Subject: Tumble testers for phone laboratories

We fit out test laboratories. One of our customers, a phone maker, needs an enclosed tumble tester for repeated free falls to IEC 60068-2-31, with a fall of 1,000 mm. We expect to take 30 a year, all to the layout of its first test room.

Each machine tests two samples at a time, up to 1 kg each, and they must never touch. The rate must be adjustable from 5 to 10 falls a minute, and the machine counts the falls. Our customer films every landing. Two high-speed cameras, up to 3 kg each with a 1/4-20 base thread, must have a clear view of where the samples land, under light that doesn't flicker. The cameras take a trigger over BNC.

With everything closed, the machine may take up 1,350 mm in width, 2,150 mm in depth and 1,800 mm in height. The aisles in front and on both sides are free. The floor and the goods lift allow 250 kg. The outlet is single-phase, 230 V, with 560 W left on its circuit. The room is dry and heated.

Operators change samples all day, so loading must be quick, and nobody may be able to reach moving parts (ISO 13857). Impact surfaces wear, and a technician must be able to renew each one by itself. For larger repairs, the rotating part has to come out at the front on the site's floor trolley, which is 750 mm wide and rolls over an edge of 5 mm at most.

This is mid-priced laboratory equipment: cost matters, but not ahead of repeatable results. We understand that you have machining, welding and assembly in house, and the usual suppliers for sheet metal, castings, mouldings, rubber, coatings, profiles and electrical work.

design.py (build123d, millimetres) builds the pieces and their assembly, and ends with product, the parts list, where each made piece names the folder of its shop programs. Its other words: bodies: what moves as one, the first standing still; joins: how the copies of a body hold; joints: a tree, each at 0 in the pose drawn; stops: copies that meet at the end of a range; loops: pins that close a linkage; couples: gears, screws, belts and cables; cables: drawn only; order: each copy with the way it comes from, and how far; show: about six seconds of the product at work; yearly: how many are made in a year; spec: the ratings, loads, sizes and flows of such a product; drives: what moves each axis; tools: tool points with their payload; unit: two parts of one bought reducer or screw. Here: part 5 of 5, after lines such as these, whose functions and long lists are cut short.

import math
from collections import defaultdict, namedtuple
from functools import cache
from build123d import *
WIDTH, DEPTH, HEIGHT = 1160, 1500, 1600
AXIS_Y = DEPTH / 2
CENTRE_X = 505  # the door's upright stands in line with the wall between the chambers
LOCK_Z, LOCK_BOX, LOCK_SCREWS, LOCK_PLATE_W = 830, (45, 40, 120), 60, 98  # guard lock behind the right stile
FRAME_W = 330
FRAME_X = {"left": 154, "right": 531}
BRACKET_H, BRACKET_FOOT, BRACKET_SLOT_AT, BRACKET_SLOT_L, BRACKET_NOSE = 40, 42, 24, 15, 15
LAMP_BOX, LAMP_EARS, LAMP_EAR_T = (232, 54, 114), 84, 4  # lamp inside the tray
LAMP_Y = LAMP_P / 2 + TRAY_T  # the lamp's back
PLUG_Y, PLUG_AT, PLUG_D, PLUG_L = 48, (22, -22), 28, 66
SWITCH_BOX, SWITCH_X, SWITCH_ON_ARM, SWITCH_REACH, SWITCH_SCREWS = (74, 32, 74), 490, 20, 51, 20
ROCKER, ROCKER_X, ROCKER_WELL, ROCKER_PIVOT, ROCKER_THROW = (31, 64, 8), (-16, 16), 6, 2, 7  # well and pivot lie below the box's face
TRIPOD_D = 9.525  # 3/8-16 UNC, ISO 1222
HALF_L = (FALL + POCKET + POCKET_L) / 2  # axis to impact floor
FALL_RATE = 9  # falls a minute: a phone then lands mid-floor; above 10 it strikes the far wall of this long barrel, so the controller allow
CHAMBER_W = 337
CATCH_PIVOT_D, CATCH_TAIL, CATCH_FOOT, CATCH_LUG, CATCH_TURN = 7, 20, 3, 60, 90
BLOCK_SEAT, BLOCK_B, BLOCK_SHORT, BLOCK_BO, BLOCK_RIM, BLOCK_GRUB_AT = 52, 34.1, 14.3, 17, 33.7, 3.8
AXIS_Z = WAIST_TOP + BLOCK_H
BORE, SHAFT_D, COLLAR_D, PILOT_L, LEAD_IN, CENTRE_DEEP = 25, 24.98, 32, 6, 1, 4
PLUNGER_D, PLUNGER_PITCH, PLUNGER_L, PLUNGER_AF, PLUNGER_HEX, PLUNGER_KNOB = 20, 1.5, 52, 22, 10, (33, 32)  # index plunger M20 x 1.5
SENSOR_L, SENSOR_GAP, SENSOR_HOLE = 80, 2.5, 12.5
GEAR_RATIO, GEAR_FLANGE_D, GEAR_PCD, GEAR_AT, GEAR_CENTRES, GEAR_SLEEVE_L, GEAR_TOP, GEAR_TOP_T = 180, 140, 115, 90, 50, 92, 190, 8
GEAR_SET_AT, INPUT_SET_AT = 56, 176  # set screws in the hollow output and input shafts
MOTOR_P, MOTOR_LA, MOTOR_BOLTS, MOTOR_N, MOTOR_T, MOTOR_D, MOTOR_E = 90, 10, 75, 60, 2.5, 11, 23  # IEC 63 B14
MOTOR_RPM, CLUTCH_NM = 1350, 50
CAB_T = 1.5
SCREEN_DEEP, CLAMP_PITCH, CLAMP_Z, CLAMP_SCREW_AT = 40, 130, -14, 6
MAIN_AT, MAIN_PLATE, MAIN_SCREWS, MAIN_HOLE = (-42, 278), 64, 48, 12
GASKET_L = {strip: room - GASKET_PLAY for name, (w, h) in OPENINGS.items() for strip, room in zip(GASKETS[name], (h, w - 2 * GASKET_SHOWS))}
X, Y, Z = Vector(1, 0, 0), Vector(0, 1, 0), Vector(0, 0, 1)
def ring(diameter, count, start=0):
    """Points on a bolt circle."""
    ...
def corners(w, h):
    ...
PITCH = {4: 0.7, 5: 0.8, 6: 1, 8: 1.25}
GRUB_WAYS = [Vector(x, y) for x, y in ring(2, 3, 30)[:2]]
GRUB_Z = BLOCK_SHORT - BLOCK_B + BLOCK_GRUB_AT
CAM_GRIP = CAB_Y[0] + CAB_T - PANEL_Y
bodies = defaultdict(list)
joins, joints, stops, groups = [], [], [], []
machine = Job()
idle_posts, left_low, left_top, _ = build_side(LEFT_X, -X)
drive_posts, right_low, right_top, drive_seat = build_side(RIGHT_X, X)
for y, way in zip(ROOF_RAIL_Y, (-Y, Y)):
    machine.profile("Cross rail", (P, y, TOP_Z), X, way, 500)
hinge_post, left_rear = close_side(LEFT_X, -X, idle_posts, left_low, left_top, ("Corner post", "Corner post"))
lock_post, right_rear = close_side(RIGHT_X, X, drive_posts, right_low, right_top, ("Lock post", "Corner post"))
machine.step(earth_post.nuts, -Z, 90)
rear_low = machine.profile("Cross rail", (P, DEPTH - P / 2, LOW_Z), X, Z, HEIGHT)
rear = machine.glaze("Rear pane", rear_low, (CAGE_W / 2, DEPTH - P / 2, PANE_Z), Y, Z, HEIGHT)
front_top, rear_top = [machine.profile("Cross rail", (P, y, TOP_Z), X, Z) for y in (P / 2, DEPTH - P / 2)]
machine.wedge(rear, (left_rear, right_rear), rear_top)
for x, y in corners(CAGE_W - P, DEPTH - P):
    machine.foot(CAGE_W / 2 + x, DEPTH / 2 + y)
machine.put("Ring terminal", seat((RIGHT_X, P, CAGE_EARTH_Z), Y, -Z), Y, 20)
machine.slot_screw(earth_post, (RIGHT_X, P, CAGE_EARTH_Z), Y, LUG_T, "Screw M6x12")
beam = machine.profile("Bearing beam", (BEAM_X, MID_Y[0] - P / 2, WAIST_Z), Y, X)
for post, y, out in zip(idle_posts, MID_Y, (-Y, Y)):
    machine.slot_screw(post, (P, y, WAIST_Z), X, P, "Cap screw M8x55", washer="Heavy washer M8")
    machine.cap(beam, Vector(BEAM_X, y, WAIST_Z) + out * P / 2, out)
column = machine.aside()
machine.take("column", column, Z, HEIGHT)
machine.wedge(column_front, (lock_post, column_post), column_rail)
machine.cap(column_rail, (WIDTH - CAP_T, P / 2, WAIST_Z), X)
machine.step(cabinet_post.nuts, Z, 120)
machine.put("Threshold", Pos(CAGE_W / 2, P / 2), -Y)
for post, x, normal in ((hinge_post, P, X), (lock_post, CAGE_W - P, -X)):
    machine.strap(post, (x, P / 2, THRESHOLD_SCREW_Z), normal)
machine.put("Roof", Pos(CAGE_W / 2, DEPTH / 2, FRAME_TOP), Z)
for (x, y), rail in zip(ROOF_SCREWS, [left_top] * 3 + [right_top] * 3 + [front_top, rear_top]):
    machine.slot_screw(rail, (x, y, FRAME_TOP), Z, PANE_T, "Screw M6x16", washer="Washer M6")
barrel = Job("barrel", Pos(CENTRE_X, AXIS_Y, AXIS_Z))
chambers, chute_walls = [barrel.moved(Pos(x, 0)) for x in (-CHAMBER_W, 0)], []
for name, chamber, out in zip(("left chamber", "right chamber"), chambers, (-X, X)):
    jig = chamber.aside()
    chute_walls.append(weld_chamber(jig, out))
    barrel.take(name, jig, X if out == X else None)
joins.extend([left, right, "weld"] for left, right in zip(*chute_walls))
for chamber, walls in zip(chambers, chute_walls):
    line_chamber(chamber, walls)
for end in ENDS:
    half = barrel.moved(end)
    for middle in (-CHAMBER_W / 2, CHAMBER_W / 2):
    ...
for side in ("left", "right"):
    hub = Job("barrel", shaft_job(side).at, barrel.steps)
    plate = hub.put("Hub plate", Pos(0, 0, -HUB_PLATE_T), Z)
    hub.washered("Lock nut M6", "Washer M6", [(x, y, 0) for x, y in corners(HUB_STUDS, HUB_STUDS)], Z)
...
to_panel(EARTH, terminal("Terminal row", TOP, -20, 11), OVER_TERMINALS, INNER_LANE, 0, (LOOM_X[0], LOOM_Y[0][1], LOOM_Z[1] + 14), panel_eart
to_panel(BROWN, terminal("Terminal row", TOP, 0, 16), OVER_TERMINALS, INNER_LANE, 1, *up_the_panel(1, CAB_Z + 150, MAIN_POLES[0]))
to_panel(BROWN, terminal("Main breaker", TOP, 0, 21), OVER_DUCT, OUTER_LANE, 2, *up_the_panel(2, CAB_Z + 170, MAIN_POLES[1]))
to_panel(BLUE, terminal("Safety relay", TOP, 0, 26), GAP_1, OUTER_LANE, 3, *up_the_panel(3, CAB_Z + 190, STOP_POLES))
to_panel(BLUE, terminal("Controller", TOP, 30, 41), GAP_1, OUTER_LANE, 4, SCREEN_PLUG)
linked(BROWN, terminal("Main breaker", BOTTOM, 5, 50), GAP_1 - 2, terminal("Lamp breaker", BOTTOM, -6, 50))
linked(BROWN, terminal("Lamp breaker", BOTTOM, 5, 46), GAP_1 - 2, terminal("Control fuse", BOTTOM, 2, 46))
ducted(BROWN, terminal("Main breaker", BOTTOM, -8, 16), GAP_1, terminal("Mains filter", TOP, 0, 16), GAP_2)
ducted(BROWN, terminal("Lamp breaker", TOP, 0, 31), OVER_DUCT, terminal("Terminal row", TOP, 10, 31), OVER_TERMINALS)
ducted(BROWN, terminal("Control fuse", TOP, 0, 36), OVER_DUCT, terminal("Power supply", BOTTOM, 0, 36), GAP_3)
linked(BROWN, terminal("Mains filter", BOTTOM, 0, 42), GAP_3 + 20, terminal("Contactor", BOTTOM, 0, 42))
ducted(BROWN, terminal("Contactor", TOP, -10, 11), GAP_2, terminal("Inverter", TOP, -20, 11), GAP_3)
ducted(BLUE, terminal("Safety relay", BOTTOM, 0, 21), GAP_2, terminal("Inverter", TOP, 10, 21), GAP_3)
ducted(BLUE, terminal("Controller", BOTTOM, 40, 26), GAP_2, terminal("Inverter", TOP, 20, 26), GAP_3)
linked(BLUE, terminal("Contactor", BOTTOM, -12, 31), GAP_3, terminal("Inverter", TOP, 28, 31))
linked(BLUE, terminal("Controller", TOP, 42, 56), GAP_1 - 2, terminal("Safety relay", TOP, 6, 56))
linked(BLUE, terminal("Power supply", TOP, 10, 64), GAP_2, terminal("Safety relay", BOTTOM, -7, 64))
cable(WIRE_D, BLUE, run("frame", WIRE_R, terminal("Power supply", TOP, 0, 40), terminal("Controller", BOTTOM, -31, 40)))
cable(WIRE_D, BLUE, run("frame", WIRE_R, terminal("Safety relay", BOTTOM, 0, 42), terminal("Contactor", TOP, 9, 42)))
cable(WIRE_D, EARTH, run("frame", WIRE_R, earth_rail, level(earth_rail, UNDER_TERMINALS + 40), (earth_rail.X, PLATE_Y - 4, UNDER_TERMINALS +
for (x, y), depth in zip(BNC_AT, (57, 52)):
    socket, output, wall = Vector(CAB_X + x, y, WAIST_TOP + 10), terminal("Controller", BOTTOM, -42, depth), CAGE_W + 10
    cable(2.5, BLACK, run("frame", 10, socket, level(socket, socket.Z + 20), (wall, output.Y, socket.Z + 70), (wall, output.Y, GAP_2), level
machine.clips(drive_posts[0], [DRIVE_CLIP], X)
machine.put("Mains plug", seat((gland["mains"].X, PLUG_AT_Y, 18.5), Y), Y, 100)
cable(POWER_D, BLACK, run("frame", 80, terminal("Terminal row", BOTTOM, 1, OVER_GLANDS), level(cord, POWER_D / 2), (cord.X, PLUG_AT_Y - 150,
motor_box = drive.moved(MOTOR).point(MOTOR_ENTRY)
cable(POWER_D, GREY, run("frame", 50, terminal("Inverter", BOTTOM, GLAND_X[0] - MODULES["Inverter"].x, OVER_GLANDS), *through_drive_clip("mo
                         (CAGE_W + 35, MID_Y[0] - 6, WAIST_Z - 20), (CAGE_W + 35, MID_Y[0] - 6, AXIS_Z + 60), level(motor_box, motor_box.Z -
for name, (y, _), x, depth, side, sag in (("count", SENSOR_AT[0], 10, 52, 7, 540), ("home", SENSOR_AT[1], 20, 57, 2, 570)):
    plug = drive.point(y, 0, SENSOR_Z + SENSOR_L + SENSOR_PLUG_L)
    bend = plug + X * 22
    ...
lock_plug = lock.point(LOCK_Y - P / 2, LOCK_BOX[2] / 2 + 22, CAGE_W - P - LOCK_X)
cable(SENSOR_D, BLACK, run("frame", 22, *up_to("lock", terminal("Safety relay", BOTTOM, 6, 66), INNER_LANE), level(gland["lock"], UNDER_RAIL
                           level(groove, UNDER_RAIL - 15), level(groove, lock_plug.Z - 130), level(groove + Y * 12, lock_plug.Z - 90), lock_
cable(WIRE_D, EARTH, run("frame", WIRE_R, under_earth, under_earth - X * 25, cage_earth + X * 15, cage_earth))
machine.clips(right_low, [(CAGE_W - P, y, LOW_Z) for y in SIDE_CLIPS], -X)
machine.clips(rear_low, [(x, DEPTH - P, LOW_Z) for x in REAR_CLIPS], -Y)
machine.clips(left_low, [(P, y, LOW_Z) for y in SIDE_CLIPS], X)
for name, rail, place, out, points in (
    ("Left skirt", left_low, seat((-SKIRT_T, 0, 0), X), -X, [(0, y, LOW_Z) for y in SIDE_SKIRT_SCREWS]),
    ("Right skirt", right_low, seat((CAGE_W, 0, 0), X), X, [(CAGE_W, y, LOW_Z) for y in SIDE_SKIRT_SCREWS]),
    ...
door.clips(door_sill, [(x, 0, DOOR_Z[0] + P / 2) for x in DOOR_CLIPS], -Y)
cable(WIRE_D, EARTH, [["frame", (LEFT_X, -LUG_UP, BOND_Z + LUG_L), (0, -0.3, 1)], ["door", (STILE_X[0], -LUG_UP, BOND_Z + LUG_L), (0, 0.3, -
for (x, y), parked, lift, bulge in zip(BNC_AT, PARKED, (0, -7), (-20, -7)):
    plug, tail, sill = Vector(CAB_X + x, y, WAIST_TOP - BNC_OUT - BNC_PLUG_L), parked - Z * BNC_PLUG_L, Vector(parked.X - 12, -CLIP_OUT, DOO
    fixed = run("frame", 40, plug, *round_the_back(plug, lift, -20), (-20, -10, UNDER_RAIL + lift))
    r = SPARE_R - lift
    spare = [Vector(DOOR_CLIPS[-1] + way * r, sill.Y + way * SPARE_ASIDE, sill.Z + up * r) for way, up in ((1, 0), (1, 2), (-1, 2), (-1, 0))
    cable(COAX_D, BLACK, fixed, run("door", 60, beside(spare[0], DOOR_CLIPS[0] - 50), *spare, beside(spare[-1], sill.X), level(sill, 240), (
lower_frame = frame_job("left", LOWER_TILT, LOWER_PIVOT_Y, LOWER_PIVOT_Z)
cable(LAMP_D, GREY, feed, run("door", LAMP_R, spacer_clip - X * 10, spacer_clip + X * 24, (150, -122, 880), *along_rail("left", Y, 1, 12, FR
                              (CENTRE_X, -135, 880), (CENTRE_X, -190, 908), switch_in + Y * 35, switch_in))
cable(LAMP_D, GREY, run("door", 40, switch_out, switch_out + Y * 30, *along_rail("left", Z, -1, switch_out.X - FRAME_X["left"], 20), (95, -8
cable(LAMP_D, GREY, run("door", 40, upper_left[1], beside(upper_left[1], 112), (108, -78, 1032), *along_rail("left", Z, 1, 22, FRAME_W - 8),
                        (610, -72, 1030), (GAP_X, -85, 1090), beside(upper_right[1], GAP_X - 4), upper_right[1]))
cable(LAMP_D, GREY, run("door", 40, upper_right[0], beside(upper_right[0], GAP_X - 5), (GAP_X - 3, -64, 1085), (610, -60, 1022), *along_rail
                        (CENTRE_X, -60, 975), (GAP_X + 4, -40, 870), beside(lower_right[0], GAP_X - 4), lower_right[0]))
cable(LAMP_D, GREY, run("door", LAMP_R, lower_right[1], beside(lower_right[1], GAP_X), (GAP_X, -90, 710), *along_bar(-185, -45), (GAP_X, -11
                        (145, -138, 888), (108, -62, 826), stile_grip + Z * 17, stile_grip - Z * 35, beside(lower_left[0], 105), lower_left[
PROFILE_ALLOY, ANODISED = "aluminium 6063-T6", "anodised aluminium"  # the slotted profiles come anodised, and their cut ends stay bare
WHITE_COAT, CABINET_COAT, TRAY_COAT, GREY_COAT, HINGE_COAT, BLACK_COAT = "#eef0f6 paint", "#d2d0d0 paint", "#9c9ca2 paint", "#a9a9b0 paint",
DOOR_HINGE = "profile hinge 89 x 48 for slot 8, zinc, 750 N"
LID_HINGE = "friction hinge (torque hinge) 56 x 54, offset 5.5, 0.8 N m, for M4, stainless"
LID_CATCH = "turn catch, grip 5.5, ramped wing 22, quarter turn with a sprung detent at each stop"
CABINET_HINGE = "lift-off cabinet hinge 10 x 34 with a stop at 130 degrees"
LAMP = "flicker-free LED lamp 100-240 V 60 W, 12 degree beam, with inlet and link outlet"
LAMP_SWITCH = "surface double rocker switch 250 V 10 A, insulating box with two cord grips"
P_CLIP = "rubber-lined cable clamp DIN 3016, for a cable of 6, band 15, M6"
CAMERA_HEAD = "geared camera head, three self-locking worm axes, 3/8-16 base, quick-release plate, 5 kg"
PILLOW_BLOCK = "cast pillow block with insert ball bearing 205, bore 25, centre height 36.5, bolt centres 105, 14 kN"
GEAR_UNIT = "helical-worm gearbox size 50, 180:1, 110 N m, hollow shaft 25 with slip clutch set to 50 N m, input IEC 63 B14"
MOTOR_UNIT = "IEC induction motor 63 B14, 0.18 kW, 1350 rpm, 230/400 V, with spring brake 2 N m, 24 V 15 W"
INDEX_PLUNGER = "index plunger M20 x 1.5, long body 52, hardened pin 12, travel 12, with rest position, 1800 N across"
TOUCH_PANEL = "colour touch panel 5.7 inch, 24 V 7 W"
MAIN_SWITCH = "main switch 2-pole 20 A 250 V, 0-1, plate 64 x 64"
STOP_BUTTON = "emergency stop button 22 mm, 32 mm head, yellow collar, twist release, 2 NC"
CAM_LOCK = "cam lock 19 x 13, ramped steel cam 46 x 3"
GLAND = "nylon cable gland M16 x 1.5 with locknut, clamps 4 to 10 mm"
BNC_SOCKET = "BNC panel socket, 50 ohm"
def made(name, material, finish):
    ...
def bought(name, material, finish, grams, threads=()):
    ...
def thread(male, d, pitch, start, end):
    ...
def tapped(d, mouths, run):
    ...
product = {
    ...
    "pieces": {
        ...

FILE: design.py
        "End bar": made("End bar", PROFILE_ALLOY, ANODISED),
        "Window bar": made("Window bar", PROFILE_ALLOY, ANODISED),
        "Nut block": made("Nut block", "mild steel S235", WHITE_COAT),
        "Chute liner": made("Chute liner", "phenolic laminate", "light grey plastic"),
        "Ramp liner": made("Ramp liner", "phenolic laminate", "light grey plastic"),
        "Pocket wedge": made("Pocket wedge", "rubber NR", "black rubber"),
        "Lid": made("Lid", "PC", "clear"),
        "Hub plate": made("Hub plate", "aluminium 6061-T6", "aluminium"),
        "Barrel flange": made("Barrel flange", "aluminium 6061-T6", "aluminium"),
        "Idle shaft": made("Idle shaft", "steel C45", "blackened steel"),
        "Drive shaft": made("Drive shaft", "steel C45", "blackened steel"),
        "Flag": made("Flag", "mild steel S235", "zinc steel"),
        "Drive plate": made("Drive plate", "aluminium 6061-T6", "aluminium"),
        "Torque arm": made("Torque arm", "aluminium 6061-T6", "aluminium"),
        "Cabinet shell": made("Cabinet shell", "steel DC01", CABINET_COAT),
        "Cabinet top": made("Cabinet top", "steel DC01", CABINET_COAT),
        "Cabinet floor": made("Cabinet floor", "steel DC01", CABINET_COAT),
        "Cabinet rim": made("Cabinet rim", "steel DC01", CABINET_COAT),
        "Cabinet door": made("Cabinet door", "steel DC01", CABINET_COAT),
        "Rating plate": made("Rating plate", "aluminium 5052-H32", ANODISED),
        "Mounting plate": made("Mounting plate", "aluminium 5052-H32", "aluminium"),
        **{name: bought(f"press-in glazing wedge for slot 8 and panes of 4, 60 Shore A, {length:.0f} long", "rubber EPDM", "light grey rubber" if "Column" in name else "black rubber", round(0.055 * length)) for name, length in GASKET_L.items()},
        "Screw M8x16": {"bought": "ISO7380 M8x16", "finish": "zinc steel"},
        "Screw M8x20": {"bought": "ISO7380 M8x20", "finish": "zinc steel"},
        "Screw M6x12": {"bought": "ISO7380 M6x12", "finish": "zinc steel"},
        "Screw M6x16": {"bought": "ISO7380 M6x16", "finish": "zinc steel"},
        "Screw M6x50": {"bought": "ISO7380 M6x50 with locking patch", "finish": "zinc steel"},
        "Screw M5x10": {"bought": "ISO7380 M5x10", "finish": "zinc steel"},
        "Screw M5x16": {"bought": "ISO7380 M5x16 with locking patch", "finish": "zinc steel"},
        "Screw M4x6": {"bought": "ISO7380 M4x6"},
        "Screw M4x8": {"bought": "ISO7380 M4x8"},
        "Screw M4x12": {"bought": "ISO7380 M4x12"},
        "Screw M4x16": {"bought": "ISO7380 M4x16"},
        "Screw M4x20": {"bought": "ISO7380 M4x20"},
        "Flag screw M6x16": {"bought": "ISO7380 M6x16 with locking patch", "finish": "zinc steel"},
        "Pin screw M8x20": {"bought": "ISO7380 M8x20 with locking patch", "finish": "zinc steel"},
        "Pin screw M8x40": {"bought": "ISO7380 M8x40 with locking patch", "finish": "zinc steel"},
        "Cap screw M8x25": {"bought": "ISO4762 M8x25 with locking patch", "finish": "zinc steel"},
        "Cap screw M8x30": {"bought": "ISO4762 M8x30 with locking patch", "finish": "zinc steel"},
        "Cap screw M8x55": {"bought": "ISO4762 M8x55 with locking patch", "finish": "zinc steel"},
        "Cap screw M8x70": {"bought": "ISO4762 M8x70", "finish": "zinc steel"},
        "Cap screw M6x16": {"bought": "ISO4762 M6x16 with locking patch", "finish": "zinc steel"},
        "Cap screw M6x40": {"bought": "ISO4762 M6x40 with locking patch", "finish": "zinc steel"},
        "Cap screw M5x16": {"bought": "ISO4762 M5x16 with locking patch", "finish": "zinc steel"},
        "Sunk screw M8x18": {"bought": "ISO10642 M8x18 with locking patch", "finish": "zinc steel"},
        "Sunk screw M8x20": {"bought": "ISO10642 M8x20 with locking patch", "finish": "zinc steel"},
        "Set screw M6x6": {"bought": "ISO4026 M6x6 with locking patch"},
        "Set screw M6x12": {"bought": "ISO4026 M6x12 with locking patch"},
        "Set screw M6x16": {"bought": "ISO4026 M6x16 with locking patch"},
        "Nut M6": {"bought": "ISO4032 M6"},
        "Nut M8": {"bought": "ISO4032 M8"},
        "Head stud": bought("thread adapter stud M8 to 3/8-16 UNC", "steel", "zinc steel", 10, thread(True, TRIPOD_D, 1.588, (0, 0, 0), (0, 0, 11)) + thread(True, 8, 1.25, (0, 0, -1), (0, 0, -11.4))),
        "Lock nut M4": {"bought": "ISO10511 M4"},
        "Lock nut M6": {"bought": "ISO7040 M6"},
        "Sensor nut": {"bought": "ISO4035 M12x1"},
        "Plunger nut": {"bought": "ISO4035 M20x1.5"},
        "Washer M6": {"bought": "ISO7089 M6"},
        "Washer M8": {"bought": "ISO7089 M8"},
        "Toothed washer M8": bought("toothed lock washer DIN 6798 A M8, 15 outside", "steel", "zinc steel", 0.8),
        "Spring washer M6": bought("conical washer DIN 6796 M6, 14 x 1.5, 2 high when free", "steel", "zinc steel", 1.4),
        "Stay sleeve 5": bought("steel spacer sleeve M8 x 5, bore 8.4, outside 12", "steel", "zinc steel", 2.2),
        "Stay sleeve 25": bought("steel spacer sleeve M8 x 25, bore 8.4, outside 12", "steel", "zinc steel", 11.2),
        "Torque sleeve": bought("steel spacer sleeve M8 x 20, bore 8.4, outside 12", "steel", "zinc steel", 9),
        "Torque bush": bought("rubber bush for a seat of 25 and a sleeve of 12, 12 long, 70 Shore A", "rubber NR", "black rubber", 6),
        "Heavy washer M8": bought("heavy washer DIN 7349 M8, 21 x 4", "steel", "zinc steel", 9),
        "Clinch nut M6": {"bought": "CLINCH M6"},
        "Clinch nut M4": {"bought": "CLINCH M4"},
        "Stud M4x10": {"bought": "STUD M4x10"},
        "Stud M4x20": {"bought": "STUD M4x20"},
        "Stud M6x30": {"bought": "STUD M6x30"},
        "Hub dowel": {"bought": "ISO2338 6x20"},
        "Standoff M5": {"bought": "STANDOFF M5x8"},
        "Plate rivet": {"bought": "RIVET 3x2.5"},
        "Hub key": bought("parallel key DIN6885 A 8 x 7 x 40, steel C45", "steel C45", "steel", 17),
        "Drive key": bought("parallel key DIN6885 A 8 x 7 x 50, steel C45", "steel C45", "steel", 21),
        "Slot nut M8": bought("T-slot nut for profile, slot 8, M8, drop-in with ball and earthing teeth, steel", "mild steel", "zinc steel", 12.6, thread(False, 8, PITCH[8], (0, 0, 1.2), (0, 0, -6.4))),
        "Slot nut M6": bought("T-slot nut for profile, slot 8, M6, drop-in with ball and earthing teeth, steel", "mild steel", "zinc steel", 13.8, thread(False, 6, PITCH[6], (0, 0, 1.2), (0, 0, -6.4))),
        "End cap 40": bought("end cap for profile 40 x 40, ribbed peg", "PA6", "#55565c plastic", 5),
        "End cap 45": bought("end cap for profile 45 x 45, ribbed peg", "PA6", "#34343a plastic", 7),
        "Corner bracket": bought("die-cast corner bracket 40 x 40 x 30 for slot 8", "zinc die-cast", BLACK_COAT, 90),
        "Slot cover": bought("slot cover strip, slot 8, blue", "PVC", "#1f48c8 plastic", 6),
        "Cable cover": bought("slot cover strip, slot 8, grey", "PVC", "#c4c4cc plastic", 11),
        "Gap strip": bought("door gap strip for slot 8, rigid PVC, 650 long", "PVC", "#c4c4cc plastic", 130),
        "Lid seal": bought("self-adhesive soft PU foam strip 6 x 3", "foam", "light grey rubber", 3),
        "Lid wiper": bought("self-adhesive felt strip 3 x 1.2", "felt", "light grey rubber", 0.3),
        "Bumper": bought("self-adhesive bumper pad 30 x 30 x 2", "rubber EPDM", "#55565c rubber", 2),
        "Levelling foot": bought("machine foot M8 x 30, steel plate 30 with spanner flats, 150 kg", "steel", "zinc steel", 50, thread(True, 8, 1.25, (0, 0, 13), (0, 0, 43))),
        "Hinge post leaf": bought(DOOR_HINGE, "zinc die-cast", HINGE_COAT, 95),
        "Hinge door leaf": bought(DOOR_HINGE, "zinc die-cast", HINGE_COAT, 85),
        "Hinge cover": bought("screw cover for profile hinge", "PA6", HINGE_COAT, 3),
        "Guard lock": bought("magnetic guard lock 24 V 6 W, 500 N, 30 N without power, coded, two safety outputs, M12 plug, brass inserts", "PA6", "black plastic", 600, tapped(5, [(0, -LOCK_SCREWS / 2, 0), (0, LOCK_SCREWS / 2, 0)], Z * 12)),
        "Lock armature": bought("coded armature for magnetic guard lock", "steel", "nickel", 260),
        "Lamp housing": bought(LAMP, "aluminium", "black paint", 1300, [t for z in PLUG_AT for t in thread(False, 16, 1.5, (-LAMP_BOX[0] / 2, PLUG_Y - LAMP_Y, z), (12 - LAMP_BOX[0] / 2, PLUG_Y - LAMP_Y, z))]),
        "Lamp lens": bought(LAMP, "PC", "clear", 90),
        "Lamp plug": bought("keyed cable plug M16, 4 poles, 250 V 10 A", "PA6", "black plastic", 35, thread(True, 16, 1.5, (0, 0, 0), (0, 0, -10))),
        "Lamp switch box": bought(LAMP_SWITCH, "PC", "#dcdae2 plastic", 90, tapped(4, [(FRAME_X["left"] + FRAME_W + BRACKET_SLOT_AT - SWITCH_X, y, 0) for y in (-SWITCH_SCREWS / 2, SWITCH_SCREWS / 2)], Z * 10)),
        "Lamp switch rocker": bought(LAMP_SWITCH, "PC", "#dcdae2 plastic", 8),
        "Head base": bought(CAMERA_HEAD, "aluminium", "black paint", 140, thread(False, TRIPOD_D, 1.588, (0, 0, 0), (0, 0, 14))),
        "Head pan": bought(CAMERA_HEAD, "aluminium", "black paint", 420),
        "Head yoke": bought(CAMERA_HEAD, "aluminium", "black paint", 280),
        "Head platform": bought(CAMERA_HEAD, "aluminium", "black paint", 260),
        "Camera plate": bought(CAMERA_HEAD, "aluminium", "aluminium", 60),
        "Cable clip": bought("snap-in cable clip for slot 8, 22 x 12", "PA6", "light grey plastic", 2),
        "Cable grip": bought("snap-in twin cable clip for slot 8, grips two cables of 6", "PA6", "light grey plastic", 1.5),
        "P-clip": bought(P_CLIP, "steel", "zinc steel", 5),
        "P-clip liner": bought(P_CLIP, "rubber EPDM", "black rubber", 1),
        "Mains plug": bought("mains plug with earth contacts, 250 V 16 A, moulded on its cord", "PVC", "black plastic", 45),
        "Earth stud": bought("earth weld stud M6 x 10 with contact flange 13, copper-plated steel", "mild steel", "copper", 3, thread(True, 6, 1, (0, 0, 1), (0, 0, 10))),
        "Lead holder": bought("plug holder for slot 8, two leads", "PA6", "black plastic", 6),
        "BNC plug": bought("BNC cable plug, 50 ohm", "brass", "nickel", 12),
        "BNC socket": bought(BNC_SOCKET, "brass", "nickel", 8, thread(True, 9.5, 0.79, (0, 0, 0), (0, 0, -10))),
        "BNC nut": bought(BNC_SOCKET, "brass", "nickel", 1, thread(False, 9.5, 0.79, (0, 0, 0), (0, 0, 2.5))),
        "Lid wall leaf": bought(LID_HINGE, "stainless steel 304", "stainless steel", 37),
        "Lid leaf": bought(LID_HINGE, "stainless steel 304", "stainless steel", 29),
        "Lid knob": bought("mushroom knob 16 x 16, tapped M4, with locking patch", "aluminium", "black anodised aluminium", 5, tapped(4, [(0, 0, 0)], Z * 10)),
        "Catch base": bought(LID_CATCH, "zinc die-cast", "black paint", 14),
        "Catch wing": bought(LID_CATCH, "zinc die-cast", "black paint", 14),
        "Pillow block": bought(PILLOW_BLOCK, "cast iron", "#2a4f9a paint", 610),
        "Bearing outer ring": bought(PILLOW_BLOCK, "bearing steel 100Cr6 with rubber seals", "bright steel", 105),
        "Bearing inner ring": bought(PILLOW_BLOCK, "bearing steel 100Cr6", "bright steel", 86, [t for way in GRUB_WAYS for t in tapped(6, [way * BORE / 2 + Z * GRUB_Z], way * (BLOCK_RIM - BORE) / 2)]),
        "Gearbox housing": bought(GEAR_UNIT, "aluminium", "#4b4f58 paint", 3200, tapped(8, [(x, y, -GEAR_AT) for x, y in ring(GEAR_PCD, 4, 45)], Z * 12)),
        "Gearbox output": bought(GEAR_UNIT, "steel", "steel", 1300, tapped(6, [Vector(-BORE / 2, 0, GEAR_SET_AT)], -X * 12.5)),
        "Gearbox input": bought(GEAR_UNIT, "steel", "steel", 900, tapped(6, [Vector(GEAR_CENTRES - 7, INPUT_SET_AT, 0)], -X * 8)),
        "Gearbox cover": bought("protective cap for hollow shaft, size 50", "PA6", "black plastic", 30),
        "Motor housing": bought(MOTOR_UNIT, "aluminium", "#4b4f58 paint", 3784, tapped(5, [(x, y, 0) for x, y in ring(MOTOR_BOLTS, 4, 45)], -Z * MOTOR_LA)),
        "Motor brake": bought(MOTOR_UNIT, "steel", "zinc steel", 850),
        "Motor cowl": bought(MOTOR_UNIT, "mild steel", "black paint", 190),
        "Motor shaft": bought(MOTOR_UNIT, "steel C45", "steel", 410),
        "Proximity switch": bought("inductive proximity switch M12 x 1, 4 mm, PNP, 24 V 10 mA", "brass", "nickel", 30, thread(True, 12, 1, (0, 0, 2), (0, 0, SENSOR_L))),
        "Sensor plug": bought("sensor cable socket M12, A-coded, 4 poles", "PA6", "black plastic", 15, thread(False, 12, 1, (0, 0, -8), (0, 0, 0))),
        "Index plunger": bought(INDEX_PLUNGER, "steel", "blackened steel", 95, thread(True, PLUNGER_D, PLUNGER_PITCH, (0, 0, 0), (0, 0, -PLUNGER_L))),
        "Index pin": bought(INDEX_PLUNGER, "hardened steel", "blackened steel", 90),
        "Cabinet hinge pin": bought(f"{CABINET_HINGE}, right hand, pin half", "mild steel", HINGE_COAT, 14),
        "Cabinet hinge eye": bought(f"{CABINET_HINGE}, right hand, eye half", "mild steel", HINGE_COAT, 10),
        "Upper cabinet hinge pin": bought(f"{CABINET_HINGE}, left hand, pin half", "mild steel", HINGE_COAT, 14),
        "Upper cabinet hinge eye": bought(f"{CABINET_HINGE}, left hand, eye half", "mild steel", HINGE_COAT, 10),
        "Door gasket": bought("self-adhesive hollow EPDM sponge profile 8 x 12, wall 1.2, 30 N/m at 1.5 of squeeze", "rubber EPDM", "black rubber", 40),
        "Touch panel": bought(TOUCH_PANEL, "ABS V0", "black plastic", 650),
        "Touch glass": bought(TOUCH_PANEL, "glass", "#3a3d52 paint", 35),
        "Panel clamp": bought("plug-in fixing clamp M4 for touch panels", "PA6", "black plastic", 2, tapped(4, [(0, CLAMP_SCREW_AT, -5)], Z * 10)),
        "Main switch plate": bought(MAIN_SWITCH, "ABS", "black plastic", 20),
        "Main switch body": bought(MAIN_SWITCH, "PA6", "black plastic", 170, tapped(4, [(x, y, -CAB_T) for x, y in corners(MAIN_SCREWS, MAIN_SCREWS)], -Z * 12.5)),
        "Main switch disc": bought(MAIN_SWITCH, "PA6", "black plastic", 8),
        "Main switch grip": bought("red grip for main switch, shaft 6", "PA6", "#b02a3c plastic", 8),
        "Stop body": bought(STOP_BUTTON, "PA6", "#e0c030 plastic", 14, thread(True, 22, 1.5, (0, 0, 0), (0, 0, -13))),
        "Stop head": bought(STOP_BUTTON, "PA6", "#c02038 plastic", 9),
        "Stop contacts": bought(STOP_BUTTON, "PA6", "grey plastic", 32, thread(False, 22, 1.5, (0, 0, -CAB_T), (0, 0, -13))),
        "Cam lock barrel": bought(CAM_LOCK, "zinc die-cast", "chrome", 18, thread(True, 19, 1, (0, 0, 0), (0, 0, 0.2 - CAM_GRIP))),
        "Cam lock plug": bought(CAM_LOCK, "steel", "zinc steel", 33),
        "Cam lock nut": bought(CAM_LOCK, "steel", "zinc steel", 3, thread(False, 19, 1, (0, 0, -CAB_T), (0, 0, -CAB_T - 3))),
        "Cable gland": bought(GLAND, "PA6", "light grey plastic", 6.4, thread(True, 16, 1.5, (0, 0, 0), (0, 0, -8))),
        "Gland nut": bought(GLAND, "PA6", "light grey plastic", 1.3, thread(False, 16, 1.5, (0, 0, 0), (0, 0, 5))),
        "Ring terminal": bought("ring terminal M6, 2.5 mm2, for earth", "copper", "tin", 1.5),
        "Cable clamp": bought("self-adhesive cable clamp for four leads of 4, on a stand-off", "PA6", "white plastic", 3),
        "DIN rail": bought("DIN rail 35 x 7.5, 130 long", "steel", "zinc steel", 45),
        "Cable duct": bought("slotted cable duct 25 x 45, 600 long", "PVC", "grey plastic", 130),
        "Main breaker": bought("circuit breaker 2-pole C10, 230 V 10 A", "PC V0", "light grey plastic", 240),
        "Lamp breaker": bought("circuit breaker 2-pole C4, 230 V 4 A", "PC V0", "light grey plastic", 240),
        "Control fuse": bought("fuse terminal 230 V with fuse 2 A slow", "PC V0", "light grey plastic", 60),
        "Controller": bought("PLC 24 V 5 W, 12 inputs, 8 outputs, RS-485, trigger outputs", "PC V0", "#3c4048 plastic", 320),
        "Safety relay": bought("safety relay 24 V 2 W, two channels, manual reset", "PC V0", "#e0c030 plastic", 190),
        "Power supply": bought("DIN rail power supply 100-240 V to 24 V, 60 W, 2.5 A", "PC V0", "#3a62a8 plastic", 330),
        "Mains filter": bought("mains filter 250 V 10 A", "PC V0", "aluminium", 260),
        "Contactor": bought("contactor 9 A, coil 24 V 3 W, mirror contact", "PC V0", "light grey plastic", 260),
        "Inverter": bought("frequency inverter 0.25 kW, input 1 x 100-240 V with voltage doubler, output 3 x 230 V 1.7 A, safe torque off, brake relay", "PC V0", "#3c4048 plastic", 900),
        "Terminal row": bought("row of ten terminals 2.5 mm2, 24 A, with earth terminals", "PC V0", "#8a8f96 plastic", 110),
    },

    "bodies": dict(bodies),
    "joins": joins,
    "joints": joints,
    "stops": stops,
    "loops": [stay_loop],
    "couples": [{"follows": "motor", "drive": "barrel", "ratio": GEAR_RATIO, "between": ["Gearbox input-1", "Gearbox output-1"], "unit": True}],
    # The motor could give 1.27 N m x 180 x 0.6 = 137 N m, but the slip clutch passes 50; two samples and a start of 2.5 s ask 17.
    # The clutch spares the gears when the brake shuts; it is no guard, though it limits the push of an end bar to 75 N.
    "drives": [{"joint": "barrel", "by": ["Motor housing-1", "Motor shaft-1"], "rated": CLUTCH_NM, "peak": CLUTCH_NM, "speed": 6 * MOTOR_RPM / GEAR_RATIO, "brake": True}],
    "tools": [{"on": plate, "at": [CENTRE_X + side * CHAMBER_W / 2, AXIS_Y, AXIS_Z - HALF_L], "payload_kg": 1} for plate, side in (("Impact plate-3", -1), ("Impact plate-4", 1))],
    "cables": cables,
    "order": [{**group, "steps": [step for step in group["steps"] if step["put"]]} for group in groups] + machine.steps,
    "show": [
        {"move": {"door": 100, "left rocker": ROCKER_THROW, "right rocker": ROCKER_THROW}, "seconds": 0.6},
        {"move": {"catch 1a": CATCH_TURN, "catch 1b": CATCH_TURN}, "seconds": 0.2},
        {"move": {"lid 1": 100}, "seconds": 0.3},
        {"move": {"lid 1": 0}, "seconds": 0.3},
        {"move": {"catch 1a": 0, "catch 1b": 0}, "seconds": 0.2},
        {"move": {"door": 0}, "seconds": 0.6},
        {"move": {"left tilt": 16, "right tilt": 16, "left rocker": 0, "right rocker": 0}, "seconds": 0.3},
        {"light": True, "seconds": 0.1},
        {"move": {"barrel": 180}, "seconds": 60 / FALL_RATE, "steady": True},
    ],
    "spec": {"grams": 241400, "size": [None, None, HEIGHT], "volts": 230, "watts": 560},
}
